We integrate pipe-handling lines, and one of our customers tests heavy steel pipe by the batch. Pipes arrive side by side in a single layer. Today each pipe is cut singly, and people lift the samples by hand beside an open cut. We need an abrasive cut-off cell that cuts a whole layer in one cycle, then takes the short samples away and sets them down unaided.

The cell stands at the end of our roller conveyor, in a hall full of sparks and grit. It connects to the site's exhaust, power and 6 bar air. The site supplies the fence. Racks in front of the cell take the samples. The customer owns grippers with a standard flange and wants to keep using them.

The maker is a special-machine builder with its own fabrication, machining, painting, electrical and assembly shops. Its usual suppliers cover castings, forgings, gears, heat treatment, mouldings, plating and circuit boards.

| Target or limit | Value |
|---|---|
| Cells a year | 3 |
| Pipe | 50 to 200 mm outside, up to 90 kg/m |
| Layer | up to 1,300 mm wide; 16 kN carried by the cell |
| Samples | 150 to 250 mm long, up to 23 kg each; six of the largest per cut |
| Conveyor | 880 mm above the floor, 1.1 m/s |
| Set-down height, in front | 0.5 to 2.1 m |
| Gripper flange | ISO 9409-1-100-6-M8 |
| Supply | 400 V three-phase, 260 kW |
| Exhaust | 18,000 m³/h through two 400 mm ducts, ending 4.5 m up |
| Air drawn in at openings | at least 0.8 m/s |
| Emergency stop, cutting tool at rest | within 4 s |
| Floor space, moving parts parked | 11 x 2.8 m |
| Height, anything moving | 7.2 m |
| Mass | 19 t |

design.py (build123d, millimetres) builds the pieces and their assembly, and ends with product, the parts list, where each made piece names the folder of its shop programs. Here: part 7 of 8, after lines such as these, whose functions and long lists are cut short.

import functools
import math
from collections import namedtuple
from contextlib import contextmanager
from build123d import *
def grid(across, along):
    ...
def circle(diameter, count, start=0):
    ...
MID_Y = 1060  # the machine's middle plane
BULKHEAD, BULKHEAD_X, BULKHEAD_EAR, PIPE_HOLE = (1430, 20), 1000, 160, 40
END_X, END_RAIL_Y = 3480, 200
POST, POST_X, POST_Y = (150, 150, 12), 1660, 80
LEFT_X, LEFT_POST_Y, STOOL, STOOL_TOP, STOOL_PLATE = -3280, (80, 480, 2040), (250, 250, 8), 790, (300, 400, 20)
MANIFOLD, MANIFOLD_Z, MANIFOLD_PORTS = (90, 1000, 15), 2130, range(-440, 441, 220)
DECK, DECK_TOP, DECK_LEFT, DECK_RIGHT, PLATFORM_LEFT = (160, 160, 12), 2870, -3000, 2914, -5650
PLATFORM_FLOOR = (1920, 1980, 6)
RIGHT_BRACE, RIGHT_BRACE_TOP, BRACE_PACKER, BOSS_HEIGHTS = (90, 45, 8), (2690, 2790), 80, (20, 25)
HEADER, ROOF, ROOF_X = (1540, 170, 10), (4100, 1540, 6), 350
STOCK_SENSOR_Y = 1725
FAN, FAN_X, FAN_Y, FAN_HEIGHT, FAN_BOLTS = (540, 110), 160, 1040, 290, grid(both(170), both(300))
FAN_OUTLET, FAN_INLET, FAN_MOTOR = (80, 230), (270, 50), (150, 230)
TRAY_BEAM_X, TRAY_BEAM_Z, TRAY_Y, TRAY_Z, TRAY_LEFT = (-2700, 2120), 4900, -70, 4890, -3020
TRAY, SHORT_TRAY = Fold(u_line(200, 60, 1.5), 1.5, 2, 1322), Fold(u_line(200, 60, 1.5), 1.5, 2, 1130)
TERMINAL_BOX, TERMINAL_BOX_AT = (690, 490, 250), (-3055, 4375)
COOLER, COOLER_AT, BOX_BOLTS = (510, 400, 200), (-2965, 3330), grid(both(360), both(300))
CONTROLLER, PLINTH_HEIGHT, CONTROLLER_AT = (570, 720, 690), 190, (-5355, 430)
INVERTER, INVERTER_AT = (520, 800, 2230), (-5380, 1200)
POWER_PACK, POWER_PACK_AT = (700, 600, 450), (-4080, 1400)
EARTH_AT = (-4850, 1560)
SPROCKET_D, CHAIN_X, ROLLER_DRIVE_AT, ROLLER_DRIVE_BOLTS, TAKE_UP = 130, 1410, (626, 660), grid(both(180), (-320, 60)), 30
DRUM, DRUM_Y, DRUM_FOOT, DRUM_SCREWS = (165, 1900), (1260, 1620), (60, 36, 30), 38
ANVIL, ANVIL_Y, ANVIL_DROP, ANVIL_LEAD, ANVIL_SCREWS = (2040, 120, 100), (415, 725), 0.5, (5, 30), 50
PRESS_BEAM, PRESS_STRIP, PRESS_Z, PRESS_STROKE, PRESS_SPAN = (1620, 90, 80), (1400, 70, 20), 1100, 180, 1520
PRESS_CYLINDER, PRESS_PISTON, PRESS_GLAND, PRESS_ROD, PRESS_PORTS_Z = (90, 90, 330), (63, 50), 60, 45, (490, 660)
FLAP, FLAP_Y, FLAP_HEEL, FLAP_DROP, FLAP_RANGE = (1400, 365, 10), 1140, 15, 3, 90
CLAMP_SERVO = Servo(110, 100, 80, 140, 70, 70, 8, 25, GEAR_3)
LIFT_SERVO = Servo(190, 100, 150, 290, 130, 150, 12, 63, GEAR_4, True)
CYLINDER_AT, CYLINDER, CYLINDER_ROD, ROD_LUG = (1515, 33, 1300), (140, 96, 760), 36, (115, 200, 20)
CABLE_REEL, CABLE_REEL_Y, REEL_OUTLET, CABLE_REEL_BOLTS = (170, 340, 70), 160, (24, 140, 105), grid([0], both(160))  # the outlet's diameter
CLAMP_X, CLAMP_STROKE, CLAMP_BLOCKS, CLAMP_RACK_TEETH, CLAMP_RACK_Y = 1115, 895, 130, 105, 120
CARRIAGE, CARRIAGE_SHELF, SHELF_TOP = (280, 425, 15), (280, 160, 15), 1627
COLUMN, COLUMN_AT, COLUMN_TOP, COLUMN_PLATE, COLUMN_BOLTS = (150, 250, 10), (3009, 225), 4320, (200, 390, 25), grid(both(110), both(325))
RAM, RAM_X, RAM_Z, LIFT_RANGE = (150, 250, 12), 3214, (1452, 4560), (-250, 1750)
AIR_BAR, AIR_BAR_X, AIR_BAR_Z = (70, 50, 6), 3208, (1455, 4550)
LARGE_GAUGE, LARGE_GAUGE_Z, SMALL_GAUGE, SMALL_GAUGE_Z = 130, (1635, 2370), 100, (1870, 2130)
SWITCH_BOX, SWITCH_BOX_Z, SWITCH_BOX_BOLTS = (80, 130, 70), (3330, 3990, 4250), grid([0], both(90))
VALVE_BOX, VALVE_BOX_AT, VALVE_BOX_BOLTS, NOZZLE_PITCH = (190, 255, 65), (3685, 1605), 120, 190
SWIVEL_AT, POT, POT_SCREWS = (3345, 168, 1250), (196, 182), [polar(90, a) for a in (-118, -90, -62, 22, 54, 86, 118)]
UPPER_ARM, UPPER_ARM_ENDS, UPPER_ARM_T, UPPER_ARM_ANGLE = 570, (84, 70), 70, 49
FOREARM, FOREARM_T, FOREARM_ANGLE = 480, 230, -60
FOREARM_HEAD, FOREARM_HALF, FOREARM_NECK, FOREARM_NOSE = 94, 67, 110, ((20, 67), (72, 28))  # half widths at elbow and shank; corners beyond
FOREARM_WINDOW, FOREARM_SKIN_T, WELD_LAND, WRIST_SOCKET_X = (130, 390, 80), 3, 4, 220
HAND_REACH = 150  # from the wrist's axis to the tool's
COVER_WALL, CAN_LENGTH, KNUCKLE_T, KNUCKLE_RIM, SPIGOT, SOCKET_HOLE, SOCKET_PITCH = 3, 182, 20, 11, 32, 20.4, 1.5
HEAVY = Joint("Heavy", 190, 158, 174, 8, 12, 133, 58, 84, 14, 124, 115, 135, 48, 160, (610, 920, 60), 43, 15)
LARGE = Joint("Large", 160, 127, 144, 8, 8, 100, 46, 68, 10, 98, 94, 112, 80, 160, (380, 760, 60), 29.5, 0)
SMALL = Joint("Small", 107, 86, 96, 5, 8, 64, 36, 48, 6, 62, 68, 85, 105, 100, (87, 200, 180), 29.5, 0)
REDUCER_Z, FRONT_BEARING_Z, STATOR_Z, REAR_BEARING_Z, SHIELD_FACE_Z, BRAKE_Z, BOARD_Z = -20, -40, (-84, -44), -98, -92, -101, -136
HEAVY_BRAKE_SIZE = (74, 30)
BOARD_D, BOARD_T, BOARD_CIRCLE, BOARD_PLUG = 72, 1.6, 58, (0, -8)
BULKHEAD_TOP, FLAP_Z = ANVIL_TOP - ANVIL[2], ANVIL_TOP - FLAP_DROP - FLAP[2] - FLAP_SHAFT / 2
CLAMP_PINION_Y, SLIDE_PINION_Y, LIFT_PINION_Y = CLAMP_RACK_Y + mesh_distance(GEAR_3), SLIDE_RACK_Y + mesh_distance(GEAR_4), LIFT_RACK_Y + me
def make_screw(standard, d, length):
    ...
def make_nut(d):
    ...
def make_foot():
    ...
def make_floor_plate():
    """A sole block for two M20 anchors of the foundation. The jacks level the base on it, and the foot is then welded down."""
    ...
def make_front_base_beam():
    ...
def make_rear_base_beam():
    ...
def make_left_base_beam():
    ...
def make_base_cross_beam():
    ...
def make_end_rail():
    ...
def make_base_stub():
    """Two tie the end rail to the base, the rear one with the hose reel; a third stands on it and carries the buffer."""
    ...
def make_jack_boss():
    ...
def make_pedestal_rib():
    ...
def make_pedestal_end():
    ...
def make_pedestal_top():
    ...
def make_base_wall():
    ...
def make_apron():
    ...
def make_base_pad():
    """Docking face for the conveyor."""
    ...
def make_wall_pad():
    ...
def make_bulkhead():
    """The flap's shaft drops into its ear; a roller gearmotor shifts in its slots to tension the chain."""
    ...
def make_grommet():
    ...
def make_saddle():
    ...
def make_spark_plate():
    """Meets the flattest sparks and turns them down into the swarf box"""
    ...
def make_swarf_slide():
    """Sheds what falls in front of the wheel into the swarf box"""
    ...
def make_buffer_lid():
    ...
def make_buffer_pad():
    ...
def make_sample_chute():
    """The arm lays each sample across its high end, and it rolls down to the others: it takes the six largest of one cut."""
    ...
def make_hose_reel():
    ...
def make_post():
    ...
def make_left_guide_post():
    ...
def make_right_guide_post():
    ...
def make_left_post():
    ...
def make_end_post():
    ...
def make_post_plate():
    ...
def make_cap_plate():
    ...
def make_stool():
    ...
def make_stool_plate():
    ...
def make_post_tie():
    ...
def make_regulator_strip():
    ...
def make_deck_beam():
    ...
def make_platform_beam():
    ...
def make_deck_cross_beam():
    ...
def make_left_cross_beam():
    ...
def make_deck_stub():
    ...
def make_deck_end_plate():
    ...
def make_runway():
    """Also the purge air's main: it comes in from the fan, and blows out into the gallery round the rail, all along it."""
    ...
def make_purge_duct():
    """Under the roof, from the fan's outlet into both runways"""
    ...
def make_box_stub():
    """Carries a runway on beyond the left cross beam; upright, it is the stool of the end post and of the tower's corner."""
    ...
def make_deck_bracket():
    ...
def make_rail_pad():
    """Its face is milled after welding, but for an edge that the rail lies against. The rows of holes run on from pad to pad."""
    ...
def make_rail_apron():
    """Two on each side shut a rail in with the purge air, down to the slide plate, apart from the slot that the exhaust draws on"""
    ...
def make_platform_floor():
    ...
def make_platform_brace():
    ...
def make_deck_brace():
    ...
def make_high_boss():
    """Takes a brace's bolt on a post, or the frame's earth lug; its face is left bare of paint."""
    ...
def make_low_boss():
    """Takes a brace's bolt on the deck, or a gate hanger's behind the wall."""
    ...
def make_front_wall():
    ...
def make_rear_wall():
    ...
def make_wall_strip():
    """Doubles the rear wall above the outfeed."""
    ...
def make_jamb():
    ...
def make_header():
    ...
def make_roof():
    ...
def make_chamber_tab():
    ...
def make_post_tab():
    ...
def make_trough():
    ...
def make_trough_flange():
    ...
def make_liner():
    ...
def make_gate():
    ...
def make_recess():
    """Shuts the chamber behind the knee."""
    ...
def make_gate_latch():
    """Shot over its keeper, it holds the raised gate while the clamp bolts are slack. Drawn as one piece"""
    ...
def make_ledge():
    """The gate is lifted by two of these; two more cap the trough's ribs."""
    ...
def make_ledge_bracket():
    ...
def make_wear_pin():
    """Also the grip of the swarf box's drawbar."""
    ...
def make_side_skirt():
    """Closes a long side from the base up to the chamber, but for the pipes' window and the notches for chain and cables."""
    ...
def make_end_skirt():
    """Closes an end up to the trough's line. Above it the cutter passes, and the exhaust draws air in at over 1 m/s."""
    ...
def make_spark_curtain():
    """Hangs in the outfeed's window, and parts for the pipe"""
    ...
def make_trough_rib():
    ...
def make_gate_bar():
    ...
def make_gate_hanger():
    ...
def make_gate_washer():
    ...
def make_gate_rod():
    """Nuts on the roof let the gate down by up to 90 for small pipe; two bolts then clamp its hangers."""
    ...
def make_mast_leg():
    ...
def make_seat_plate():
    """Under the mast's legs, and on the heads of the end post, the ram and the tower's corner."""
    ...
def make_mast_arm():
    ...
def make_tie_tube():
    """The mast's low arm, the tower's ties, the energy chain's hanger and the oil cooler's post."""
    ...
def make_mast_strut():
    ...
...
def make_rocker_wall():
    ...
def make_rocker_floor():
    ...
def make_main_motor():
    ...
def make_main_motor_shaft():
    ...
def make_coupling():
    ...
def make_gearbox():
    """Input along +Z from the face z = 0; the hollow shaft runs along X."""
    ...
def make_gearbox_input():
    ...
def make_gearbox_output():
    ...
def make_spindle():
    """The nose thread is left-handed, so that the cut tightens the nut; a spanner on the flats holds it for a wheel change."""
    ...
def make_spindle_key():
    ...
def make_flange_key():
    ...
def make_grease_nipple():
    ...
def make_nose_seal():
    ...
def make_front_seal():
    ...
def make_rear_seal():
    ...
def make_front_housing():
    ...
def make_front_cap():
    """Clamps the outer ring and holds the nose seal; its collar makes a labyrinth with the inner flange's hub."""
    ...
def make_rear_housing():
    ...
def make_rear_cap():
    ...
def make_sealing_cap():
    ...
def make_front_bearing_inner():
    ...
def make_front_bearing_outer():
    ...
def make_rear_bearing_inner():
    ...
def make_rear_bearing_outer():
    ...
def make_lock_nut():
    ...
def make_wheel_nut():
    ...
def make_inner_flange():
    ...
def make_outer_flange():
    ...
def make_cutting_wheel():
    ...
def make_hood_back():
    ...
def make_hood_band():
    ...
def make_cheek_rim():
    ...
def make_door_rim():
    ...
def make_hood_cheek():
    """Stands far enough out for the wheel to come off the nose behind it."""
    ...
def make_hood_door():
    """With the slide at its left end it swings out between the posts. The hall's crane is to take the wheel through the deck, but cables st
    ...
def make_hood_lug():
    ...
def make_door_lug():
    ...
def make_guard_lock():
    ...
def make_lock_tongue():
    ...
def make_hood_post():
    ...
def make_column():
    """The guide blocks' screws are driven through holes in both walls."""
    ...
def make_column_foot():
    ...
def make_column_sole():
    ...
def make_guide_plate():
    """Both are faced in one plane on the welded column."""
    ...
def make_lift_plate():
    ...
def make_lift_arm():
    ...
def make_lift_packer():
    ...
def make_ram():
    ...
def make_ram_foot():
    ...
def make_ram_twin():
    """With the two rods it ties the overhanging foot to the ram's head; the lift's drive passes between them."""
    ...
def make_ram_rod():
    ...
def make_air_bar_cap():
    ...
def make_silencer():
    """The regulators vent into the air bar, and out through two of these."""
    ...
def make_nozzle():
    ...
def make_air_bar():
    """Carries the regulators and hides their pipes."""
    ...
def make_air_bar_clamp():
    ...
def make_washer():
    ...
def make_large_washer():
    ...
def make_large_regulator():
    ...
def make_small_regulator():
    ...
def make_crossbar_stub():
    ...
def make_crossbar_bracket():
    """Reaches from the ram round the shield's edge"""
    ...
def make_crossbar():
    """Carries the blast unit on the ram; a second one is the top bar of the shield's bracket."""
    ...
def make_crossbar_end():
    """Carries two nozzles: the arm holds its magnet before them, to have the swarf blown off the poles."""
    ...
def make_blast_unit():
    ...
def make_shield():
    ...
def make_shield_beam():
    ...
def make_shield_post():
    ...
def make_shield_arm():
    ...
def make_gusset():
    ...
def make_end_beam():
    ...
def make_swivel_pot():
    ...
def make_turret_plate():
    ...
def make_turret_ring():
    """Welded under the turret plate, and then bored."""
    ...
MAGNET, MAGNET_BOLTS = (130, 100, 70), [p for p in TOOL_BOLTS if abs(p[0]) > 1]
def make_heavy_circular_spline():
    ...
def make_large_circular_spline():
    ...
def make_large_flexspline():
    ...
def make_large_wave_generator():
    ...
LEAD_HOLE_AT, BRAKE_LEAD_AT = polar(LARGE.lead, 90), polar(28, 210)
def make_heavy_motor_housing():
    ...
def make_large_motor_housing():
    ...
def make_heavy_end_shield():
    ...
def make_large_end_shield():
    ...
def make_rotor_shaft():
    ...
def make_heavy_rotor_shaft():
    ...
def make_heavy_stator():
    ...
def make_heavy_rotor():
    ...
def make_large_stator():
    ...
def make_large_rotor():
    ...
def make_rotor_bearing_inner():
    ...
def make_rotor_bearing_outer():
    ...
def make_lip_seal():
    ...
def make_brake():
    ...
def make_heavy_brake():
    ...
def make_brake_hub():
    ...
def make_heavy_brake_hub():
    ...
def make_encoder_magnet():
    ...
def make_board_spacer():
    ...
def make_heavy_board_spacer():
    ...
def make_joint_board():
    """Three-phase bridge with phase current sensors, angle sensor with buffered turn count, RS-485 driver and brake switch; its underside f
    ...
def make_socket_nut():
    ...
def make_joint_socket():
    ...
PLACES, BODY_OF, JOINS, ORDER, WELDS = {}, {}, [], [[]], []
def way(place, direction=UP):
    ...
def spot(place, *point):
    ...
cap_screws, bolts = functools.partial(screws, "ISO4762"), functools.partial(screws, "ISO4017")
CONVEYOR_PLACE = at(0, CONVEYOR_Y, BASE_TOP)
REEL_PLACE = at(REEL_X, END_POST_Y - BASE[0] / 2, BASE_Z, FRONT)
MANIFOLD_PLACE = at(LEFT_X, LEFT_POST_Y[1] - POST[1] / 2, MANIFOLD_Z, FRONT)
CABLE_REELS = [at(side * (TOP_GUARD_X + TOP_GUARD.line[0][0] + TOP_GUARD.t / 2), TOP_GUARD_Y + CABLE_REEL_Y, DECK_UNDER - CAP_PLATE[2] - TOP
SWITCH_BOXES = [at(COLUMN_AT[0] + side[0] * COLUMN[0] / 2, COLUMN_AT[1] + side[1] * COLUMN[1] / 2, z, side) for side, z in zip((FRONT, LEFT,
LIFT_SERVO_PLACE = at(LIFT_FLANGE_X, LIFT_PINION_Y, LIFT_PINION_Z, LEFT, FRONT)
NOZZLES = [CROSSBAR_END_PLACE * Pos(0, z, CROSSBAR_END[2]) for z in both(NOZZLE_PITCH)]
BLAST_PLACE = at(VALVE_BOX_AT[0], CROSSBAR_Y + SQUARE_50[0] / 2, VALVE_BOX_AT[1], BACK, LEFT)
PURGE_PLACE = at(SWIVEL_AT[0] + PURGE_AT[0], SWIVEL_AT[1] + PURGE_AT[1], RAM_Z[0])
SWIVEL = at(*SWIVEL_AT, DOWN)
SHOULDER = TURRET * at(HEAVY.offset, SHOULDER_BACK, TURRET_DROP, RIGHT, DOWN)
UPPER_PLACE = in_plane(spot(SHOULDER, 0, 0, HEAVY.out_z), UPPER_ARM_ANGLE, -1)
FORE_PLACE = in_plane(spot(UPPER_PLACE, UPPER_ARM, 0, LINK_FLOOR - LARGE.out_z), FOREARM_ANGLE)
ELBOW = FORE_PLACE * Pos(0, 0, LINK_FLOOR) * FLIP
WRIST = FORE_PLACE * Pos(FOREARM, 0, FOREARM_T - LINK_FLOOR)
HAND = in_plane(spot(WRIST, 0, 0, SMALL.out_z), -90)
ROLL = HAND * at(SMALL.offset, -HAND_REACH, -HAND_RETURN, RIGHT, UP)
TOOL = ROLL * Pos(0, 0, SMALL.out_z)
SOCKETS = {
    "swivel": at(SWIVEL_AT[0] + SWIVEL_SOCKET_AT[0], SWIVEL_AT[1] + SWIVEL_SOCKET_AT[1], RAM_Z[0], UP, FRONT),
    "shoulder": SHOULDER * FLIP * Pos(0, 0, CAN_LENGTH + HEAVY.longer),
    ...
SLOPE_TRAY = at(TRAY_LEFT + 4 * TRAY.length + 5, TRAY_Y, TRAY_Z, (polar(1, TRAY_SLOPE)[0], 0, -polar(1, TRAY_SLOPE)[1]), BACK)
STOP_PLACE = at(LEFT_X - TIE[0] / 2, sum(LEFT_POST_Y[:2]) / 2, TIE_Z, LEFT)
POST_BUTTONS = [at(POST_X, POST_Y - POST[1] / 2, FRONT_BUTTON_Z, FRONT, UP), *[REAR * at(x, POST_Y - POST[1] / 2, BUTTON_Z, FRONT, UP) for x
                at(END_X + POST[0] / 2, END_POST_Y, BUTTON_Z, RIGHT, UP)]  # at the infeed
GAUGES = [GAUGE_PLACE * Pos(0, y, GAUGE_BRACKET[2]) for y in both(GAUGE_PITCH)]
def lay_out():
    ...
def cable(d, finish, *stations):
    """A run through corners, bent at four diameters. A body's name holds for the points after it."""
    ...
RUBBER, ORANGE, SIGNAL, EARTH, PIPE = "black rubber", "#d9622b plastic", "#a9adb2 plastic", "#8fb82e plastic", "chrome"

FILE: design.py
def table_lines():
    """Oil pipes from the power pack through the left saddle to the presses and the flap, each pair with a cable for its switches."""
    runs, face = [], PRESS_SPAN / 2 + PRESS_CYLINDER[0] / 2
    ends = [(-face, y, z) for y in ANVIL_Y for z in (*PRESS_PORTS_Z, PRESS_PORTS_Z[1] + 11)] + [(-ROLLER_DRIVE_X - 220, FLAP_Y, FLAP_Z + z) for z in (-30, 0, 30)]
    for k, (x, y, z) in enumerate(ends):
        d, finish = (6, SIGNAL) if k % 3 == 2 else (12, PIPE)
        valve, rear, lane, turn = POWER_PACK_AT[0] + 280 - 20 * k, 1790 + 18 * k, 895 + 18 * k, -1700 + 40 * k
        runs.append(cable(d, finish, (valve, POWER_PACK_AT[1] + 100, 3460), (valve, rear, 3460), (-3500, rear, 3460), (-3500, rear, 320), (-3500, lane, 320), (turn, lane, 320), (turn, y, 320), (turn, y, z), (x, y, z)))
        if x == -face:
            runs.append(cable(d, finish, (PRESS_CYLINDER[0] - face, y, z), (face - PRESS_CYLINDER[0], y, z)))
    return runs


def front_cables():
    """To the hold-down, the clamps, the rollers, the conveyor, the fan, the sensors and the stop buttons."""
    face, valves, top = CONTROLLER_AT[0] + CONTROLLER[0] / 2 + 10, POWER_PACK_AT[0] + 200, DECK_TOP + PLATFORM_FLOOR[2]
    flap, runs = top + PLINTH_HEIGHT + 80, []
    across = lambda x, z: [(x, 245, z)] if x < 0 else [(-1560, 245, z), (-1480, 295, z + 160), (x, 295, z + 160), (x, 245, z)]  # to the right post, behind the deck beam
    for k, (side, z) in enumerate(grid((-1, 1), (1380, 2020))):
        x, level_z, drop = valves - 45 + 30 * k, 2830 - 30 * k, side * (1400 - 30 * (k % 2))
        runs.append(cable(12, PIPE, (x, POWER_PACK_AT[1] - 200, 3420), (x, 700, 3420), (x, 700, 2920), (x - 150, -70, 2920), (x - 150, -70, level_z), (-3000 - 30 * k, -70, level_z), (-3000 - 30 * k, -70, 2660),
                          (-3000 - 30 * k, 245, 2660 - 16 * k), *across(drop, 2660 - 16 * k), (drop, 245, z + 330 * (z > 2000) - 70 * (z > 2000)), (drop, CYLINDER_AT[1], z),
                          (side * (CYLINDER_AT[0] - CYLINDER[0] / 2), CYLINDER_AT[1], z)))
    trunk = lambda y, z: [(face, y, flap), (-4950, y, flap), (-4800, y, z), (-3750, 610, z), (-2300, 610, z)]
    for k, (side, reel) in enumerate(zip((-1, 1), CABLE_REELS)):
        inlet, z = spot(reel, side * CABLE_REEL[0] / 2, 0, CABLE_REEL[2] / 2), 2895 + 14 * k
        runs.append(cable(10, RUBBER, *trunk(300 + 30 * k, z), (-1900, 268, z), (-1600, 268, z), (-1450, 268, z - 80), (inlet.X, 268, z - 80), (inlet.X, 275, inlet.Z), inlet))
        end = Vector(side * (CLAMP_X + 16), CLAMP_PINION_Y, SHELF_TOP + CLAMP_SERVO.gear_length + CLAMP_SERVO.motor_length + 14)
        runs.append(cable(12, SIGNAL, spot(reel, 0, REEL_OUTLET[1] - REEL_OUTLET[0] / 2, 10 - REEL_OUTLET[2]), ("left clamp", "right clamp")[k], end))
    rear = lambda y, z: [*trunk(y, z), (-2300, 1890, z)]
    motor_z = ROLLER_DRIVE_AT[1] - ROLLER_MOTOR_DROP + 110
    for side, y in ((1, ROLLER_DRIVE_AT[0]), (-1, 2 * MID_Y - ROLLER_DRIVE_AT[0])):
        runs.append(cable(14, ORANGE, *rear(390 - 10 * side, 2922 + 8 * side), (side * 1520, 1890, 2922 + 8 * side), (side * 1520, 1890, 740), (side * 1520, y, 740), (side * 1520, y, motor_z)))
    for k, y in enumerate(DRUM_Y):
        x, end = 1490 - 20 * k, Vector(BULKHEAD_X + DRUM_FOOT[2] / 2, y, BULKHEAD_TOP + DRUM_FOOT[1] / 2)
        runs.append(cable(10, RUBBER, *rear(480 + 14 * k, 2886 + 12 * k), (x, 1890, 2886 + 12 * k), (x, 1890, end.Z), (x, y, end.Z), end))
    end = spot(CONVEYOR_PLACE * CONVEYOR_MOTOR.location, 0, 0, 320)
    runs.append(cable(10, RUBBER, *rear(440, 2980), (1550, 1890, 2980), (1550, 1890, 640), (1950, 1890, 640), (1950, 1890, end.Z), (1950, end.Y, end.Z), end))
    for k, place in enumerate(POST_BUTTONS[1:]):
        end, y = spot(place, 36, 0, 30), 2 * MID_Y + 75
        x = math.copysign(POST_X - 100 - 10 * k, end.X)
        by_base = [(x, y, 300), (2000, y, 300), (2100, y - 80, 285), (END_X, y - 80, 285), (END_X, 1930, 285), (END_X, 1930, 660), (END_X, 1800, 700), (END_X, 1800, end.Z + 110), (end.X, 1820, end.Z + 110)]
        down = by_base if k == 2 else [(x, y, 2660), (x, end.Y, 2420), (x, end.Y, end.Z + 110)]
        runs.append(cable(8, SIGNAL, *trunk(510 + 10 * k, 2992 + 9 * k), (-2300, y, 2992 + 9 * k), (-2300, y, 2800 + 9 * k), (x, y, 2800 + 9 * k), *down, end + Vector(0, 0, 50), end))
    end = spot(POST_BUTTONS[0], 36, 0, 30)
    runs.append(cable(8, SIGNAL, (-2800, 100, COOLER_AT[1] - COOLER[1] / 2), (-2800, 100, 2960), (-2800, 20, 2876), (1770, 20, 2876), (1770, -45, 2876), (1770, -45, 2640), (1745, 40, 2560), (1745, 40, 1250), (1745, end.Y, 1180), (end.X, end.Y, 1100), end))
    for k, gauge in enumerate(GAUGES):
        end, x = spot(gauge, 0, 0, 50), -3130 - 8 * k
        runs.append(cable(6, SIGNAL, (x, 175, COOLER_AT[1] - COOLER[1] / 2), (x, 175, 2500), (x, 395, 2420), (x, 395, 1330), (x, 570, 1330), (end.X - 50 + 15 * k, 570, 1330), (end.X - 50 + 15 * k, end.Y, end.Z), end))
    fan = Vector(FAN_X + (FAN[1] + FAN_MOTOR[1]) / 2, FAN_Y + FAN_MOTOR[0] - 20, DECK_TOP + ROOF[2] + FAN_HEIGHT)
    runs.append(cable(10, RUBBER, *rear(420, 2950), (fan.X, 1890, 2950), (fan.X, fan.Y + 150, fan.Z), fan))
    runs.append(cable(6, SIGNAL, *rear(460, 2965), (0, 1915, 2965), (0, STOCK_SENSOR_Y, 2990), (0, STOCK_SENSOR_Y, DECK_TOP + ROOF[2] + 50)))
    glands, io_top = TERMINAL_BOX_AT[1] - TERMINAL_BOX[1] / 2 - 30, COOLER_AT[1] + COOLER[1] / 2
    runs += [cable(14, SIGNAL, (TERMINAL_BOX_AT[0] + dx, 80, glands), (TERMINAL_BOX_AT[0] + dx, 80, glands - 180), (COOLER_AT[0] + dx / 4, 110, glands - 330), (COOLER_AT[0] + dx / 4, 110, io_top)) for dx in (-70, 0, 70, 140)]
    for k, side in enumerate((-1, 1)):
        x, z, end = -3090 + 15 * k, 2580 - 10 * k, (side * (CYLINDER_AT[0] - CYLINDER[0] / 2), CYLINDER_AT[1], 1950)
        runs.append(cable(6, SIGNAL, (x, 175, COOLER_AT[1] - COOLER[1] / 2), (x, 175, z), (x, 245, z), *across(side * 1415, z), (side * 1415, 245, 2280), (side * 1415, *end[1:]), end))
    button = spot(STOP_PLACE, 0, -36, 30)
    runs.append(cable(8, SIGNAL, (-3120, 175, COOLER_AT[1] - COOLER[1] / 2), (-3120, 175, 2600), (-3120, 200, 2540), (button.X, 200, 2540), (button.X, button.Y, 2000), button))
    runs.append(cable(14, SIGNAL, (face, 140, flap + 2 * CONTROLLER[2]), (-4900, 140, flap + 2 * CONTROLLER[2]), (-4200, 140, 4200), (-3600, 140, 4200), (TERMINAL_BOX_AT[0] - TERMINAL_BOX[0] / 2, 140, 4200)))
    roof = top + PLINTH_HEIGHT + 3 * CONTROLLER[2]
    runs.append(cable(18, RUBBER, (-5500, 900, top + INVERTER[2]), (-5500, 900, roof + 140), (-5500, 680, roof + 140), (-5500, 680, roof)))
    runs.append(cable(16, RUBBER, (face, 700, flap), (-4700, 700, flap), (-4700, POWER_PACK_AT[1], flap + 80), (POWER_PACK_AT[0] - POWER_PACK[0] / 2, POWER_PACK_AT[1], flap + 80)))
    back = 2 * MID_Y + 190  # the hall's feeder climbs behind the rear left post
    runs.append(cable(70, RUBBER, (LEFT_X, back + 600, 36), (LEFT_X, back, 36), (LEFT_X, back, 3050), (INVERTER_AT[0], back, 3050), (INVERTER_AT[0], INVERTER_AT[1] + INVERTER[1] / 2, 3050)))
    lug = Vector(EARTH_AT[0] - 65, EARTH_AT[1], top + BOSS_HEIGHTS[1] + 11)
    runs.append(cable(16, EARTH, (INVERTER_AT[0] + INVERTER[0] / 2, lug.Y, lug.Z), lug))
    return runs


def lift_cables():
    """Along the trays to the column, and on to the lift's servo and the ram."""
    face, z = CONTROLLER_AT[0] + CONTROLLER[0] / 2 + 10, DECK_TOP + PLATFORM_FLOOR[2] + PLINTH_HEIGHT + 80 + CONTROLLER[2]
    box, runs = SWITCH_BOXES[0].position + Vector(0, -SWITCH_BOX[2] / 2, 0), []
    outlet = spot(MANIFOLD_PLACE, 39, MANIFOLD_PORTS[-1], MANIFOLD[2] + 20)
    for k, finish in enumerate((ORANGE, RUBBER, RUBBER)):  # lift servo; arm; air, to a union in the column's box
        y, x, lane, rise = TRAY_Y + 4 + 26 * k, box.X + 26 - 26 * k, 520 + 26 * k, -2010 + 26 * k
        start = [(face, lane, z), (-4850, lane, z), (-4500, lane, 3010)] if k < 2 else [outlet, (-3050, outlet.Y, outlet.Z), (-3000, lane, 2700), (-3000, lane, 3010)]
        runs.append(cable(22, finish, *start, (rise + 250, lane, 3010), (rise, 340, 3400), (rise, 340, 5070), (rise, y, 5070), (rise + 350, y, TRAY_Z + 16),
                          spot(SLOPE_TRAY, y - TRAY_Y, 30, 5), spot(SLOPE_TRAY, y - TRAY_Y, 50, SHORT_TRAY.length + 70),
                          (x, box.Y, 3700), (x, box.Y, box.Z + SWITCH_BOX[1] / 2)))
    low = box.Z - SWITCH_BOX[1] / 2
    servo = spot(LIFT_SERVO_PLACE * motor_seat(LIFT_SERVO), 0, 0.2 * LIFT_SERVO.motor, -LIFT_SERVO.motor_length - 14)
    runs.append(cable(12, ORANGE, (box.X - SWITCH_BOX[0] / 2, box.Y, box.Z), (2860, box.Y, box.Z), (2860, 450, box.Z), (3150, 450, box.Z), (3400, 450, servo.Z + 100), servo + Vector(0, 0, 100), servo))
    for place, x in zip(SWITCH_BOXES[1:], (2890, 2945)):
        end = place.position + way(place) * (SWITCH_BOX[2] / 2) - Vector(0, 0, SWITCH_BOX[1] / 2)
        runs.append(cable(6, RUBBER, (box.X - SWITCH_BOX[0] / 2, box.Y, box.Z + (x - 2860) / 2), (x - 20, box.Y, box.Z + (x - 2860) / 2), end - Vector(0, 0, 150), end))
    mouth = spot(SOCKETS["swivel"], 22, 0, 15)
    middle = mouth.Z + sum(LIFT_RANGE) / 2  # tied to the column down to here, they hang in a loop that is long enough for the stroke
    runs.append(cable(20, RUBBER, (box.X + 15, box.Y, low), (box.X + 15, box.Y, low - 90), (3095, 90, low - 300), (3095, 90, middle), "ram", (3115, 70, 1300), (3260, -60, 1300), (mouth.X, -60, mouth.Z), mouth))
    bar_y = COLUMN_AT[1] - RAM[1] / 2 - AIR_BAR[1] / 2
    runs.append(cable(10, RUBBER, (box.X + 32, box.Y + 22, low), (box.X + 32, box.Y + 22, low - 60), (3110, 80, low - 160), (3110, 112, low - 320), (3110, 112, middle), "ram", (3110, 100, 1320), (AIR_BAR_X, bar_y, 1320),
                      (AIR_BAR_X, bar_y, LARGE_GAUGE_Z[1] - 60), (AIR_BAR_X, bar_y - AIR_BAR[1] / 2 + 8, LARGE_GAUGE_Z[1])))
    return runs


def air_hoses():
    """The hall's 6 bar line feeds the post's service units, one after the other, and the reel. The lowest purges the wheel gauges, the highest feeds the ram.
    There the two large regulators feed the blast unit's valves; the small ones keep the swivel's pot and, by the hybrid cable's air core, the arm's covers
    under a slight pressure. The tees in the air bar are left out"""
    ports = [spot(MANIFOLD_PLACE, -39, z, MANIFOLD[2] + 20) for z in MANIFOLD_PORTS]
    out, back = Vector(-50, 0, 0), 2 * MID_Y + 190
    runs = [cable(12, RUBBER, (-3470, back, 7), (-3470, ports[0].Y, 7), (-3470, ports[0].Y, 900), (ports[0].X - 50, ports[0].Y, 1100), ports[0] + out, ports[0])]
    runs += [cable(12, RUBBER, a, a + out, b + out, b) for a, b in zip(ports, ports[1:])]
    outlet = spot(MANIFOLD_PLACE, 39, MANIFOLD_PORTS[0], MANIFOLD[2] + 20)
    for k, gauge in enumerate(GAUGES):
        end, x = spot(gauge, 14, 0, 25), outlet.X + 50 + 10 * k
        runs.append(cable(6, RUBBER, outlet, (x, outlet.Y, outlet.Z), (x, outlet.Y, 1345), (x, end.Y + 70 - 10 * k, 1345), (end.X, end.Y + 70 - 10 * k, 1345), (end.X, end.Y + 70 - 10 * k, end.Z), end))
    blast, (width, height, deep) = functools.partial(spot, BLAST_PLACE), VALVE_BOX
    outlet = lambda z: Vector(AIR_BAR_X + 39, COLUMN_AT[1] - RAM[1] / 2 - AIR_BAR[1] - 20, z)
    sleeve, plug = Vector(3360, 75, 1760), spot(SOCKETS["swivel"], 0, 0, 28)  # both tubes and the valves' lead run on in one sleeve
    runs += [cable(6, RUBBER, "ram", outlet(z), (3285, outlet(z).Y, z), (3285, sleeve.Y, sleeve.Z), sleeve) for z in LARGE_GAUGE_Z]
    runs.append(cable(6, SIGNAL, "ram", plug, plug + Vector(0, 0, 60), (3380, sleeve.Y, 1590), (3380, sleeve.Y, sleeve.Z - 50), sleeve - Vector(0, 0, 7)))
    runs.append(cable(30, RUBBER, "ram", sleeve, (3368, -125, sleeve.Z), blast(40, 155, -30), blast(-70, height + 90, -20), blast(-60, height + 60, deep / 2), blast(-45, height - 8, deep / 2)))
    for z, x, end in zip(SMALL_GAUGE_Z, (3295, 3305), (spot(PURGE_PLACE, 0, 0, -20), plug)):
        runs.append(cable(6, RUBBER, "ram", outlet(z), (x, outlet(z).Y, z), (x, 90, z - 80), (3366, 110, z - 160), (3366, 178, 1660), (3366, 178, 1580), end + Vector(0, 0, 70), end))
    for nozzle, z in zip(NOZZLES, (22, 165)):
        end = spot(nozzle, 0, 0, 10)
        runs.append(cable(6, SIGNAL, "ram", blast(-40, z, 0), blast(-40, z, -25), end - Vector(50, 0, 0), end))
    hub = spot(REEL_PLACE, 0, -65, 25)
    return [*runs, cable(12, RUBBER, (hub.X, back, 7), (hub.X, hub.Y, 7), hub)]


def arm_cables():
    """A hybrid cable for the three 48 V rails and the bus runs outside from socket to socket; inside each cover, leads go on to the board and the stator.
    Across each joint it is a spiral cable that stretches with the joint's range, drawn as its middle line"""
    ends = lambda name, side, reach: [spot(SOCKETS[name], side * r, 0, 15) for r in (22, reach)]
    upper, fore = functools.partial(spot, UPPER_PLACE), functools.partial(spot, FORE_PLACE)
    x, y, z = SWIVEL_AT
    lane, far, tail = UPPER_ARM_T + COVER_WALL + 15, FOREARM_T + COVER_WALL + 15, -FOREARM_HEAD - 40
    shoulder, hand = functools.partial(spot, SHOULDER), functools.partial(spot, HAND)
    runs = [cable(18, RUBBER, "ram", *ends("swivel", -1, 170), (x, y + 150, z), "turret", *ends("shoulder", 1, 150)[::-1]),
            cable(10, RUBBER, "forearm", ends("elbow", 1, 0)[0], ends("wrist", -1, 0)[0]),
            cable(10, RUBBER, "forearm", *ends("wrist", 1, 75), fore(WRIST_SOCKET_X + 150, 0, far + 230), fore(FOREARM, 0, far + 230), "hand", hand(0, 0, 50), hand(SMALL.offset - CAN_LENGTH - 15, -HAND_REACH, 50), ends("roll", 1, 0)[0]),
            cable(6, RUBBER, "hand", *ends("roll", -1, 80), spot(ROLL, -80, 0, 0), "tool", spot(TOOL, -125, 0, -10), spot(TOOL, -125, 0, 50), spot(TOOL, -MAGNET[0] / 2, 0, 50))]
    for d, finish, side in ((14, RUBBER, 11), (12, ORANGE, -11)):  # power; bus, safe and buffered rails
        runs.append(cable(d, finish, "turret", *ends("shoulder", -1, 140 - side), shoulder(side - 140, 90, HEAVY.out_z + lane), "upper arm", upper(-20, side, lane), upper(UPPER_ARM + 60 - side, side, lane),
                          "forearm", fore(tail + side, -30, -70), fore(tail + side, 0, far), ends("elbow", -1, 0)[0]))
    for name, size, place, body, room in (("swivel", LARGE, SWIVEL, "ram", 20), ("shoulder", HEAVY, SHOULDER, "turret", 8), ("elbow", LARGE, ELBOW, "forearm", 8),
                                          ("wrist", SMALL, WRIST, "forearm", 160), ("roll", SMALL, ROLL, "hand", 8)):
        board = BOARD_Z - size.longer
        feed = [spot(SOCKETS[name], 0, 0, -13), spot(SOCKETS[name], 0, 0, -room - 14), spot(place, *BOARD_PLUG, board - 22), spot(place, *BOARD_PLUG, board - BOARD_T)]
        phases, coil = [spot(place, *LEAD_HOLE_AT, board), spot(place, 0, size.lead, STATOR_Z[0])], BRAKE_Z - 5
        if size is HEAVY:  # round the wider brake
            phases.insert(1, spot(place, 0, size.lead, board + 16))
            coil = BRAKE_Z - HEAVY_BRAKE_SIZE[1]
        for finish, cores, points in ((SIGNAL, 3, feed), (ORANGE, 3, phases), (ORANGE, 2, [spot(place, *BRAKE_LEAD_AT, z) for z in (board, coil)])):  # feed: plus, minus, and a thin cable for bus, safe and buffered rails
            runs += [cable(2.5, finish, body, *[p + way(place, core) for p in points]) for core in circle(3.2, cores, 90)]
    return runs


if __name__ == "__main__":
    lay_out()
    assembly = Compound(children=[
        PLACES["Front base beam"][0] * make_front_base_beam(),  # Front base beam-1
        *[place * make_base_cross_beam() for place in PLACES["Base cross beam"]],  # Base cross beam
        PLACES["Rear base beam"][0] * make_rear_base_beam(),  # Rear base beam-1
        *[place * make_left_base_beam() for place in PLACES["Left base beam"]],  # Left base beam
        PLACES["End rail"][0] * make_end_rail(),  # End rail-1
        *[place * make_base_stub() for place in PLACES["Base stub"]],  # Base stub
        *[place * make_foot() for place in PLACES["Foot"]],  # Foot
        *[place * make_jack_boss() for place in PLACES["Jack boss"]],  # Jack boss
        *[place * make_base_wall() for place in PLACES["Base wall"]],  # Base wall
        *[place * make_bulkhead() for place in PLACES["Bulkhead"]],  # Bulkhead
        PLACES["Spark plate"][0] * make_spark_plate(),  # Spark plate-1
        PLACES["Swarf slide"][0] * make_swarf_slide(),  # Swarf slide-1
        *[place * make_saddle() for place in PLACES["Saddle"]],  # Saddle
        *[place * make_pedestal_rib() for place in PLACES["Pedestal rib"]],  # Pedestal rib
        *[place * make_pedestal_end() for place in PLACES["Pedestal end"]],  # Pedestal end
        PLACES["Apron"][0] * make_apron(),  # Apron-1
        *[place * make_pedestal_top() for place in PLACES["Pedestal top"]],  # Pedestal top
        *[place * make_riser() for place in PLACES["Riser"]],  # Riser
        *[place * make_stool() for place in PLACES["Stool"]],  # Stool
        *[place * make_box_stub() for place in PLACES["Box stub"]],  # Box stub
        *[place * make_stool_plate() for place in PLACES["Stool plate"]],  # Stool plate
        *[place * make_gusset() for place in PLACES["Gusset"]],  # Gusset
        PLACES["Column sole"][0] * make_column_sole(),  # Column sole-1
        PLACES["Buffer lid"][0] * make_buffer_lid(),  # Buffer lid-1
        *[place * make_small_stop() for place in PLACES["Small stop"]],  # Small stop
        PLACES["Sample chute"][0] * make_sample_chute(),  # Sample chute-1
        *[place * make_step_plate() for place in PLACES["Step plate"]],  # Step plate
        *[place * make_tie_tube() for place in PLACES["Tie tube"]],  # Tie tube
        *[place * make_head_bar() for place in PLACES["Head bar"]],  # Head bar
        *[place * make_cap_plate() for place in PLACES["Cap plate"]],  # Cap plate
        *[place * make_screw("ISO4017", 24, 70) for place in PLACES["Bolt M24x70"]],  # Bolt M24x70
        *[place * make_nut(24) for place in PLACES["Nut M24"]],  # Nut M24
        *[place * make_screw("ISO4017", 12, 65) for place in PLACES["Bolt M12x65"]],  # Bolt M12x65
        *[place * make_floor_plate() for place in PLACES["Floor plate"]],  # Floor plate
        PLACES["Conveyor cleat"][0] * make_conveyor_cleat(),  # Conveyor cleat-1
        PLACES["Conveyor frame"][0] * make_conveyor_frame(),  # Conveyor frame-1
        *[place * make_conveyor_drum() for place in PLACES["Conveyor drum"]],  # Conveyor drum
        PLACES["Conveyor belt"][0] * make_conveyor_belt(),  # Conveyor belt-1
        *[place * make_screw("ISO4017", 10, 20) for place in PLACES["Bolt M10x20"]],  # Bolt M10x20
        PLACES["Base pad"][0] * make_base_pad(),  # Base pad-1
        PLACES["Wall pad"][0] * make_wall_pad(),  # Wall pad-1
        PLACES["Buffer pad"][0] * make_buffer_pad(),  # Buffer pad-1
        PLACES["Hose reel"][0] * make_hose_reel(),  # Hose reel-1
        *[place * make_screw("ISO4762", 10, 55) for place in PLACES["Cap screw M10x55"]],  # Cap screw M10x55
        *[place * make_roller_gearmotor() for place in PLACES["Roller gearmotor"]],  # Roller gearmotor
        *[place * make_roller_gearmotor_shaft() for place in PLACES["Roller gearmotor shaft"]],  # Roller gearmotor shaft
        *[place * make_sprocket() for place in PLACES["Sprocket"]],  # Sprocket
        *[place * make_screw("ISO4026", 12, 16) for place in PLACES["Set screw M12x16"]],  # Set screw M12x16

        *[place * make_large_washer() for place in PLACES["Large washer"]],  # Large washer
        *[place * make_screw("ISO4762", 12, 40) for place in PLACES["Cap screw M12x40"]],  # Cap screw M12x40
        *[place * make_roller_tube() for place in PLACES["Roller tube"]],  # Roller tube
        *[place * make_roller_disc() for place in PLACES["Roller disc"]],  # Roller disc
        *[place * make_idle_stub() for place in PLACES["Idle stub"]],  # Idle stub
        *[place * make_roller_stub() for place in PLACES["Roller stub"]],  # Roller stub
        *[place * make_plummer_housing() for place in PLACES["Plummer housing"]],  # Plummer housing
        *[place * make_plummer_ring() for place in PLACES["Plummer ring"]],  # Plummer ring
        *[place * make_roller_key() for place in PLACES["Roller key"]],  # Roller key
        *[place * make_screw("ISO4017", 16, 60) for place in PLACES["Bolt M16x60"]],  # Bolt M16x60
        *[place * make_roller_chain() for place in PLACES["Roller chain"]],  # Roller chain
        *[place * make_drum_axle() for place in PLACES["Drum axle"]],  # Drum axle
        *[place * make_drum_shell() for place in PLACES["Drum shell"]],  # Drum shell
        PLACES["Flap shaft"][0] * make_flap_shaft(),  # Flap shaft-1
        PLACES["Flap"][0] * make_flap(),  # Flap-1
        PLACES["Flap key"][0] * make_flap_key(),  # Flap key-1
        PLACES["Flap bearing"][0] * make_flap_bearing(),  # Flap bearing-1
        PLACES["Flap bearing ring"][0] * make_flap_bearing_ring(),  # Flap bearing ring-1
        *[place * make_screw("ISO4762", 14, 45) for place in PLACES["Cap screw M14x45"]],  # Cap screw M14x45
        PLACES["Flap actuator"][0] * make_flap_actuator(),  # Flap actuator-1
        PLACES["Flap actuator hub"][0] * make_flap_actuator_hub(),  # Flap actuator hub-1
        *[place * make_grommet() for place in PLACES["Grommet"]],  # Grommet
        *[place * make_anvil() for place in PLACES["Anvil"]],  # Anvil
        *[place * make_press_cylinder() for place in PLACES["Press cylinder"]],  # Press cylinder
        *[place * make_press_rod() for place in PLACES["Press rod"]],  # Press rod
        *[place * make_screw("ISO4762", 12, 120) for place in PLACES["Cap screw M12x120"]],  # Cap screw M12x120
        *[place * make_press_beam() for place in PLACES["Press beam"]],  # Press beam
        *[place * make_press_strip() for place in PLACES["Press strip"]],  # Press strip
        *[place * make_screw("ISO4762", 20, 90) for place in PLACES["Cap screw M20x90"]],  # Cap screw M20x90
        *[place * make_side_skirt() for place in PLACES["Side skirt"]],  # Side skirt
        *[place * make_end_skirt() for place in PLACES["End skirt"]],  # End skirt
        *[place * make_post_plate() for place in PLACES["Post plate"]],  # Post plate
        PLACES["Left guide post"][0] * make_left_guide_post(),  # Left guide post-1
        *[place * make_small_buffer() for place in PLACES["Small buffer"]],  # Small buffer
        *[place * make_screw("ISO4017", 20, 45) for place in PLACES["Bolt M20x45"]],  # Bolt M20x45
        PLACES["Right guide post"][0] * make_right_guide_post(),  # Right guide post-1
        *[place * make_high_boss() for place in PLACES["High boss"]],  # High boss
        *[place * make_post_tab() for place in PLACES["Post tab"]],  # Post tab
        *[place * make_post() for place in PLACES["Post"]],  # Post
        *[place * make_left_post() for place in PLACES["Left post"]],  # Left post
        *[place * make_post_tie() for place in PLACES["Post tie"]],  # Post tie
        PLACES["Regulator strip"][0] * make_regulator_strip(),  # Regulator strip-1
        PLACES["Gauge bracket"][0] * make_gauge_bracket(),  # Gauge bracket-1
        PLACES["Left cross beam"][0] * make_left_cross_beam(),  # Left cross beam-1
        *[place * make_platform_beam() for place in PLACES["Platform beam"]],  # Platform beam
        *[place * make_deck_beam() for place in PLACES["Deck beam"]],  # Deck beam
        *[place * make_deck_cross_beam() for place in PLACES["Deck cross beam"]],  # Deck cross beam
        *[place * make_runway() for place in PLACES["Runway"]],  # Runway
        *[place * make_small_plate() for place in PLACES["Small plate"]],  # Small plate
        PLACES["Purge duct"][0] * make_purge_duct(),  # Purge duct-1
        *[place * make_deck_stub() for place in PLACES["Deck stub"]],  # Deck stub
        *[place * make_rail_pad() for place in PLACES["Rail pad"]],  # Rail pad
        *[place * make_large_stop() for place in PLACES["Large stop"]],  # Large stop
        *[place * make_large_buffer() for place in PLACES["Large buffer"]],  # Large buffer
        *[place * make_rail_apron() for place in PLACES["Rail apron"]],  # Rail apron
        PLACES["Deck end plate"][0] * make_deck_end_plate(),  # Deck end plate-1
        PLACES["Platform floor"][0] * make_platform_floor(),  # Platform floor-1
        PLACES["Deck bracket"][0] * make_deck_bracket(),  # Deck bracket-1
        *[place * make_jamb() for place in PLACES["Jamb"]],  # Jamb
        PLACES["Front wall"][0] * make_front_wall(),  # Front wall-1
        *[place * make_low_boss() for place in PLACES["Low boss"]],  # Low boss
        PLACES["Rear wall"][0] * make_rear_wall(),  # Rear wall-1
        PLACES["Header"][0] * make_header(),  # Header-1
        PLACES["Trough flange"][0] * make_trough_flange(),  # Trough flange-1
        PLACES["Trough"][0] * make_trough(),  # Trough-1
        *[place * make_trough_rib() for place in PLACES["Trough rib"]],  # Trough rib
        *[place * make_ledge() for place in PLACES["Ledge"]],  # Ledge
        PLACES["Recess"][0] * make_recess(),  # Recess-1
        PLACES["Gate bar"][0] * make_gate_bar(),  # Gate bar-1
        PLACES["Roof"][0] * make_roof(),  # Roof-1
        *[place * make_head_block() for place in PLACES["Head block"]],  # Head block
        PLACES["Head tube"][0] * make_head_tube(),  # Head tube-1
        *[place * make_knee_packer() for place in PLACES["Knee packer"]],  # Knee packer
        *[place * make_knee_lug() for place in PLACES["Knee lug"]],  # Knee lug
        PLACES["Head rail"][0] * make_head_rail(),  # Head rail-1
        PLACES["Wall strip"][0] * make_wall_strip(),  # Wall strip-1
        *[place * make_platform_brace() for place in PLACES["Platform brace"]],  # Platform brace
        *[place * make_deck_brace() for place in PLACES["Deck brace"]],  # Deck brace
        *[place * make_screw("ISO4017", 16, 25) for place in PLACES["Bolt M16x25"]],  # Bolt M16x25
        *[place * make_chamber_tab() for place in PLACES["Chamber tab"]],  # Chamber tab
        *[place * make_screw("ISO4017", 12, 25) for place in PLACES["Bolt M12x25"]],  # Bolt M12x25
        PLACES["Liner"][0] * make_liner(),  # Liner-1
        PLACES["Spark curtain"][0] * make_spark_curtain(),  # Spark curtain-1
        *[place * make_washer() for place in PLACES["Washer"]],  # Washer
        *[place * make_screw("ISO4017", 6, 12) for place in PLACES["Bolt M6x12"]],  # Bolt M6x12
        PLACES["Gate"][0] * make_gate(),  # Gate-1
        *[place * make_gate_hanger() for place in PLACES["Gate hanger"]],  # Gate hanger
        *[place * make_ledge_bracket() for place in PLACES["Ledge bracket"]],  # Ledge bracket
        *[place * make_guard_plate() for place in PLACES["Guard plate"]],  # Guard plate
        *[place * make_wear_pin() for place in PLACES["Wear pin"]],  # Wear pin
        *[place * make_gate_rod() for place in PLACES["Gate rod"]],  # Gate rod
        *[place * make_nut(16) for place in PLACES["Nut M16"]],  # Nut M16
        *[place * make_gate_washer() for place in PLACES["Gate washer"]],  # Gate washer
        *[place * make_gate_latch() for place in PLACES["Gate latch"]],  # Gate latch
        *[place * make_duct_flange() for place in PLACES["Duct flange"]],  # Duct flange
        *[place * make_duct_end() for place in PLACES["Duct end"]],  # Duct end
        *[place * make_duct_segment() for place in PLACES["Duct segment"]],  # Duct segment
        *[place * make_short_duct() for place in PLACES["Short duct"]],  # Short duct
        *[place * make_duct_strap() for place in PLACES["Duct strap"]],  # Duct strap
        *[place * make_screw("ISO4017", 8, 20) for place in PLACES["Bolt M8x20"]],  # Bolt M8x20
        *[place * make_duct_gasket() for place in PLACES["Duct gasket"]],  # Duct gasket
        *[place * make_long_duct() for place in PLACES["Long duct"]],  # Long duct
        *[place * make_duct_stay() for place in PLACES["Duct stay"]],  # Duct stay
        *[place * make_frame_tube() for place in PLACES["Frame tube"]],  # Frame tube
        *[place * make_seat_plate() for place in PLACES["Seat plate"]],  # Seat plate
        *[place * make_mast_leg() for place in PLACES["Mast leg"]],  # Mast leg
        PLACES["Mast strut"][0] * make_mast_strut(),  # Mast strut-1
        PLACES["Mast arm"][0] * make_mast_arm(),  # Mast arm-1
        PLACES["Duct carrier"][0] * make_duct_carrier(),  # Duct carrier-1
        PLACES["Mast head"][0] * make_mast_head(),  # Mast head-1
        PLACES["Purge fan"][0] * make_purge_fan(),  # Purge fan-1
        *[place * make_sensor() for place in PLACES["Sensor"]],  # Sensor
        *[place * make_socket_nut() for place in PLACES["Socket nut"]],  # Socket nut
        *[place * make_mesh_post() for place in PLACES["Mesh post"]],  # Mesh post
        PLACES["Mesh rail"][0] * make_mesh_rail(),  # Mesh rail-1
        *[place * make_mesh_panel() for place in PLACES["Mesh panel"]],  # Mesh panel
        PLACES["Frame rail"][0] * make_frame_rail(),  # Frame rail-1
        PLACES["Low mesh"][0] * make_low_mesh(),  # Low mesh-1
        PLACES["Shelf floor"][0] * make_shelf_floor(),  # Shelf floor-1
        *[place * make_shelf_wall() for place in PLACES["Shelf wall"]],  # Shelf wall
        PLACES["Tower post"][0] * make_tower_post(),  # Tower post-1
        PLACES["Tower panel"][0] * make_tower_panel(),  # Tower panel-1
        PLACES["Tower side"][0] * make_tower_side(),  # Tower side-1
        *[place * make_tower_column() for place in PLACES["Tower column"]],  # Tower column
        PLACES["Tray beam"][0] * make_tray_beam(),  # Tray beam-1
        *[place * make_hanger() for place in PLACES["Hanger"]],  # Hanger
        *[place * make_carrier_bar() for place in PLACES["Carrier bar"]],  # Carrier bar
        *[place * make_slide_rail() for place in PLACES["Slide rail"]],  # Slide rail
        *[place * make_slide_block() for place in PLACES["Slide block"]],  # Slide block
        *[place * make_rail_cap() for place in PLACES["Rail cap"]],  # Rail cap
        PLACES["Slide rack"][0] * make_slide_rack(),  # Slide rack-1
        PLACES["Slide plate"][0] * make_slide_plate(),  # Slide plate-1
        *[place * make_slide_leg() for place in PLACES["Slide leg"]],  # Slide leg
        *[place * make_leg_plate() for place in PLACES["Leg plate"]],  # Leg plate
        PLACES["Tilt lug"][0] * make_tilt_lug(),  # Tilt lug-1
        *[place * make_tilt_stud() for place in PLACES["Tilt stud"]],  # Tilt stud
        PLACES["Chain bracket"][0] * make_chain_bracket(),  # Chain bracket-1
        PLACES["Slide servo"][0] * make_slide_servo(),  # Slide servo-1
        PLACES["Slide servo shaft"][0] * make_slide_servo_shaft(),  # Slide servo shaft-1
        *[place * make_large_pinion() for place in PLACES["Large pinion"]],  # Large pinion
        PLACES["Rocker floor"][0] * make_rocker_floor(),  # Rocker floor-1
        *[place * make_rocker_wall() for place in PLACES["Rocker wall"]],  # Rocker wall
        PLACES["Rocker front"][0] * make_rocker_front(),  # Rocker front-1
        PLACES["Rocker rear"][0] * make_rocker_rear(),  # Rocker rear-1
        PLACES["Pivot shaft"][0] * make_pivot_shaft(),  # Pivot shaft-1
        *[place * make_hood_post() for place in PLACES["Hood post"]],  # Hood post
        PLACES["Gearbox"][0] * make_gearbox(),  # Gearbox-1
        PLACES["Gearbox input"][0] * make_gearbox_input(),  # Gearbox input-1
        PLACES["Gearbox output"][0] * make_gearbox_output(),  # Gearbox output-1
        PLACES["Coupling"][0] * make_coupling(),  # Coupling-1
        PLACES["Main motor"][0] * make_main_motor(),  # Main motor-1
        PLACES["Main motor shaft"][0] * make_main_motor_shaft(),  # Main motor shaft-1
        PLACES["Front housing"][0] * make_front_housing(),  # Front housing-1
        PLACES["Front seal"][0] * make_front_seal(),  # Front seal-1
        PLACES["Rear housing"][0] * make_rear_housing(),  # Rear housing-1
        PLACES["Rear seal"][0] * make_rear_seal(),  # Rear seal-1
        PLACES["Spindle"][0] * make_spindle(),  # Spindle-1
        PLACES["Front bearing inner"][0] * make_front_bearing_inner(),  # Front bearing inner-1
        PLACES["Front bearing outer"][0] * make_front_bearing_outer(),  # Front bearing outer-1
        PLACES["Spindle key"][0] * make_spindle_key(),  # Spindle key-1
        PLACES["Rear bearing inner"][0] * make_rear_bearing_inner(),  # Rear bearing inner-1
        PLACES["Rear bearing outer"][0] * make_rear_bearing_outer(),  # Rear bearing outer-1
        PLACES["Lock nut"][0] * make_lock_nut(),  # Lock nut-1
        PLACES["Rear cap"][0] * make_rear_cap(),  # Rear cap-1
        PLACES["Sealing cap"][0] * make_sealing_cap(),  # Sealing cap-1
        PLACES["Front cap"][0] * make_front_cap(),  # Front cap-1
        PLACES["Nose seal"][0] * make_nose_seal(),  # Nose seal-1
        *[place * make_grease_nipple() for place in PLACES["Grease nipple"]],  # Grease nipple
        *[place * make_flange_key() for place in PLACES["Flange key"]],  # Flange key
        PLACES["Hood back"][0] * make_hood_back(),  # Hood back-1
        PLACES["Hood band"][0] * make_hood_band(),  # Hood band-1
        *[place * make_hood_lug() for place in PLACES["Hood lug"]],  # Hood lug
        PLACES["Cheek rim"][0] * make_cheek_rim(),  # Cheek rim-1
        PLACES["Hood cheek"][0] * make_hood_cheek(),  # Hood cheek-1
        PLACES["Inner flange"][0] * make_inner_flange(),  # Inner flange-1
        PLACES["Cutting wheel"][0] * make_cutting_wheel(),  # Cutting wheel-1
        PLACES["Outer flange"][0] * make_outer_flange(),  # Outer flange-1
        PLACES["Wheel nut"][0] * make_wheel_nut(),  # Wheel nut-1
        PLACES["Hood door"][0] * make_hood_door(),  # Hood door-1
        PLACES["Door rim"][0] * make_door_rim(),  # Door rim-1
        *[place * make_door_lug() for place in PLACES["Door lug"]],  # Door lug
        *[place * make_thrust_washer() for place in PLACES["Thrust washer"]],  # Thrust washer
        *[place * make_hinge_pin() for place in PLACES["Hinge pin"]],  # Hinge pin
        PLACES["Guard lock"][0] * make_guard_lock(),  # Guard lock-1
        PLACES["Lock tongue"][0] * make_lock_tongue(),  # Lock tongue-1
        PLACES["Tilt cylinder"][0] * make_tilt_cylinder(),  # Tilt cylinder-1
        PLACES["Tilt rod"][0] * make_tilt_rod(),  # Tilt rod-1
        *[place * make_stud_washer() for place in PLACES["Stud washer"]],  # Stud washer
        PLACES["Chain trough"][0] * make_chain_trough(),  # Chain trough-1
        *[place * make_energy_chain_end() for place in PLACES["Energy chain end"]],  # Energy chain end
        *[place * make_hold_rail() for place in PLACES["Hold rail"]],  # Hold rail
        *[place * make_guide_block() for place in PLACES["Guide block"]],  # Guide block
        *[place * make_screw("ISO4762", 6, 20) for place in PLACES["Cap screw M6x20"]],  # Cap screw M6x20
        PLACES["Hold beam"][0] * make_hold_beam(),  # Hold beam-1
        PLACES["Left slider"][0] * make_left_slider(),  # Left slider-1
        *[place * make_rod_lug() for place in PLACES["Rod lug"]],  # Rod lug
        PLACES["Right slider"][0] * make_right_slider(),  # Right slider-1
        *[place * make_low_rail() for place in PLACES["Low rail"]],  # Low rail
        *[place * make_low_block() for place in PLACES["Low block"]],  # Low block
        *[place * make_screw("ISO4762", 8, 30) for place in PLACES["Cap screw M8x30"]],  # Cap screw M8x30
        *[place * make_clamp_rail() for place in PLACES["Clamp rail"]],  # Clamp rail
        *[place * make_clamp_rack() for place in PLACES["Clamp rack"]],  # Clamp rack
        *[place * make_screw("ISO4762", 8, 40) for place in PLACES["Cap screw M8x40"]],  # Cap screw M8x40
        *[place * make_clamp_block() for place in PLACES["Clamp block"]],  # Clamp block
        *[place * make_clamp_head() for place in PLACES["Clamp head"]],  # Clamp head
        *[place * make_clamp_skirt() for place in PLACES["Clamp skirt"]],  # Clamp skirt
        *[place * make_clamp_flange() for place in PLACES["Clamp flange"]],  # Clamp flange
        *[place * make_clamp_floor() for place in PLACES["Clamp floor"]],  # Clamp floor
        *[place * make_pad_stem() for place in PLACES["Pad stem"]],  # Pad stem
        *[place * make_clamp_pad() for place in PLACES["Clamp pad"]],  # Clamp pad
        *[place * make_carriage_plate() for place in PLACES["Carriage plate"]],  # Carriage plate
        *[place * make_carriage_shelf() for place in PLACES["Carriage shelf"]],  # Carriage shelf
        *[place * make_motor_box() for place in PLACES["Motor box"]],  # Motor box
        *[place * make_clamp_servo() for place in PLACES["Clamp servo"]],  # Clamp servo
        *[place * make_clamp_servo_shaft() for place in PLACES["Clamp servo shaft"]],  # Clamp servo shaft
        *[place * make_small_pinion() for place in PLACES["Small pinion"]],  # Small pinion
        *[place * make_screw("ISO4026", 5, 8) for place in PLACES["Set screw M5x8"]],  # Set screw M5x8
        *[place * make_screw("ISO4762", 6, 22) for place in PLACES["Cap screw M6x22"]],  # Cap screw M6x22
        *[place * make_screw("ISO4762", 10, 30) for place in PLACES["Cap screw M10x30"]],  # Cap screw M10x30
        *[place * make_motor_box_cover() for place in PLACES["Motor box cover"]],  # Motor box cover
        *[place * make_guide_shim() for place in PLACES["Guide shim"]],  # Guide shim
        *[place * make_hold_cylinder() for place in PLACES["Hold cylinder"]],  # Hold cylinder
        *[place * make_hold_rod() for place in PLACES["Hold rod"]],  # Hold rod
        *[place * make_cylinder_cover() for place in PLACES["Cylinder cover"]],  # Cylinder cover
        *[place * make_guard_cleat() for place in PLACES["Guard cleat"]],  # Guard cleat
        *[place * make_top_guard() for place in PLACES["Top guard"]],  # Top guard
        *[place * make_cable_reel() for place in PLACES["Cable reel"]],  # Cable reel
        *[place * make_top_lid() for place in PLACES["Top lid"]],  # Top lid
        PLACES["Upper knee link"][0] * make_upper_knee_link(),  # Upper knee link-1
        *[place * make_knee_eye() for place in PLACES["Knee eye"]],  # Knee eye
        *[place * make_knee_cheek() for place in PLACES["Knee cheek"]],  # Knee cheek
        *[place * make_knee_bush() for place in PLACES["Knee bush"]],  # Knee bush
        PLACES["Lower knee link"][0] * make_lower_knee_link(),  # Lower knee link-1
        *[place * make_knee_axle() for place in PLACES["Knee axle"]],  # Knee axle
        PLACES["Column foot"][0] * make_column_foot(),  # Column foot-1
        PLACES["Column"][0] * make_column(),  # Column-1
        *[place * make_guide_plate() for place in PLACES["Guide plate"]],  # Guide plate
        PLACES["Lift packer"][0] * make_lift_packer(),  # Lift packer-1
        PLACES["Lift arm"][0] * make_lift_arm(),  # Lift arm-1
        PLACES["Lift plate"][0] * make_lift_plate(),  # Lift plate-1
        PLACES["End post"][0] * make_end_post(),  # End post-1
        PLACES["End beam"][0] * make_end_beam(),  # End beam-1
        PLACES["Lift servo"][0] * make_lift_servo(),  # Lift servo-1
        PLACES["Lift servo shaft"][0] * make_lift_servo_shaft(),  # Lift servo shaft-1
        PLACES["Ram"][0] * make_ram(),  # Ram-1
        PLACES["Ram foot"][0] * make_ram_foot(),  # Ram foot-1
        PLACES["Ram twin"][0] * make_ram_twin(),  # Ram twin-1
        PLACES["Crossbar bracket"][0] * make_crossbar_bracket(),  # Crossbar bracket-1
        *[place * make_ram_rod() for place in PLACES["Ram rod"]],  # Ram rod
        PLACES["Crossbar stub"][0] * make_crossbar_stub(),  # Crossbar stub-1
        *[place * make_crossbar() for place in PLACES["Crossbar"]],  # Crossbar
        PLACES["Crossbar end"][0] * make_crossbar_end(),  # Crossbar end-1
        *[place * make_lift_rail() for place in PLACES["Lift rail"]],  # Lift rail
        PLACES["Lift rack"][0] * make_lift_rack(),  # Lift rack-1
        *[place * make_nozzle() for place in PLACES["Nozzle"]],  # Nozzle
        PLACES["Blast unit"][0] * make_blast_unit(),  # Blast unit-1
        *[place * make_screw("ISO4017", 8, 70) for place in PLACES["Bolt M8x70"]],  # Bolt M8x70
        PLACES["Air bar"][0] * make_air_bar(),  # Air bar-1
        PLACES["Air bar cap"][0] * make_air_bar_cap(),  # Air bar cap-1
        *[place * make_silencer() for place in PLACES["Silencer"]],  # Silencer
        *[place * make_air_bar_clamp() for place in PLACES["Air bar clamp"]],  # Air bar clamp
        *[place * make_screw("ISO4762", 6, 50) for place in PLACES["Cap screw M6x50"]],  # Cap screw M6x50
        *[place * make_large_regulator() for place in PLACES["Large regulator"]],  # Large regulator
        *[place * make_small_regulator() for place in PLACES["Small regulator"]],  # Small regulator
        PLACES["Shield beam"][0] * make_shield_beam(),  # Shield beam-1
        PLACES["Shield post"][0] * make_shield_post(),  # Shield post-1
        PLACES["Shield"][0] * make_shield(),  # Shield-1
        PLACES["Shield arm"][0] * make_shield_arm(),  # Shield arm-1
        *[place * make_joint_socket() for place in PLACES["Joint socket"]],  # Joint socket
        PLACES["Swivel pot"][0] * make_swivel_pot(),  # Swivel pot-1
        *[place * make_large_motor_housing() for place in PLACES["Large motor housing"]],  # Large motor housing
        *[place * make_large_stator() for place in PLACES["Large stator"]],  # Large stator
        *[place * make_rotor_shaft() for place in PLACES["Rotor shaft"]],  # Rotor shaft
        *[place * make_large_rotor() for place in PLACES["Large rotor"]],  # Large rotor
        *[place * make_rotor_bearing_inner() for place in PLACES["Rotor bearing inner"]],  # Rotor bearing inner
        *[place * make_rotor_bearing_outer() for place in PLACES["Rotor bearing outer"]],  # Rotor bearing outer
        *[place * make_large_end_shield() for place in PLACES["Large end shield"]],  # Large end shield
        *[place * make_screw("ISO4762", 4, 16) for place in PLACES["Cap screw M4x16"]],  # Cap screw M4x16
        *[place * make_lip_seal() for place in PLACES["Lip seal"]],  # Lip seal
        *[place * make_brake() for place in PLACES["Brake"]],  # Brake
        *[place * make_brake_hub() for place in PLACES["Brake hub"]],  # Brake hub
        *[place * make_board_spacer() for place in PLACES["Board spacer"]],  # Board spacer
        *[place * make_encoder_magnet() for place in PLACES["Encoder magnet"]],  # Encoder magnet
        *[place * make_joint_board() for place in PLACES["Joint board"]],  # Joint board
        *[place * make_screw("ISO4762", 4, 10) for place in PLACES["Cap screw M4x10"]],  # Cap screw M4x10
        *[place * make_large_circular_spline() for place in PLACES["Large circular spline"]],  # Large circular spline
        *[place * make_large_flexspline() for place in PLACES["Large flexspline"]],  # Large flexspline
        *[place * make_large_wave_generator() for place in PLACES["Large wave generator"]],  # Large wave generator
        PLACES["Turret plate"][0] * make_turret_plate(),  # Turret plate-1
        PLACES["Turret ring"][0] * make_turret_ring(),  # Turret ring-1
        PLACES["Heavy motor housing"][0] * make_heavy_motor_housing(),  # Heavy motor housing-1
        PLACES["Heavy stator"][0] * make_heavy_stator(),  # Heavy stator-1
        PLACES["Heavy rotor shaft"][0] * make_heavy_rotor_shaft(),  # Heavy rotor shaft-1
        PLACES["Heavy rotor"][0] * make_heavy_rotor(),  # Heavy rotor-1
        PLACES["Heavy end shield"][0] * make_heavy_end_shield(),  # Heavy end shield-1
        PLACES["Heavy brake"][0] * make_heavy_brake(),  # Heavy brake-1
        PLACES["Heavy brake hub"][0] * make_heavy_brake_hub(),  # Heavy brake hub-1
        *[place * make_heavy_board_spacer() for place in PLACES["Heavy board spacer"]],  # Heavy board spacer
        PLACES["Heavy circular spline"][0] * make_heavy_circular_spline(),  # Heavy circular spline-1
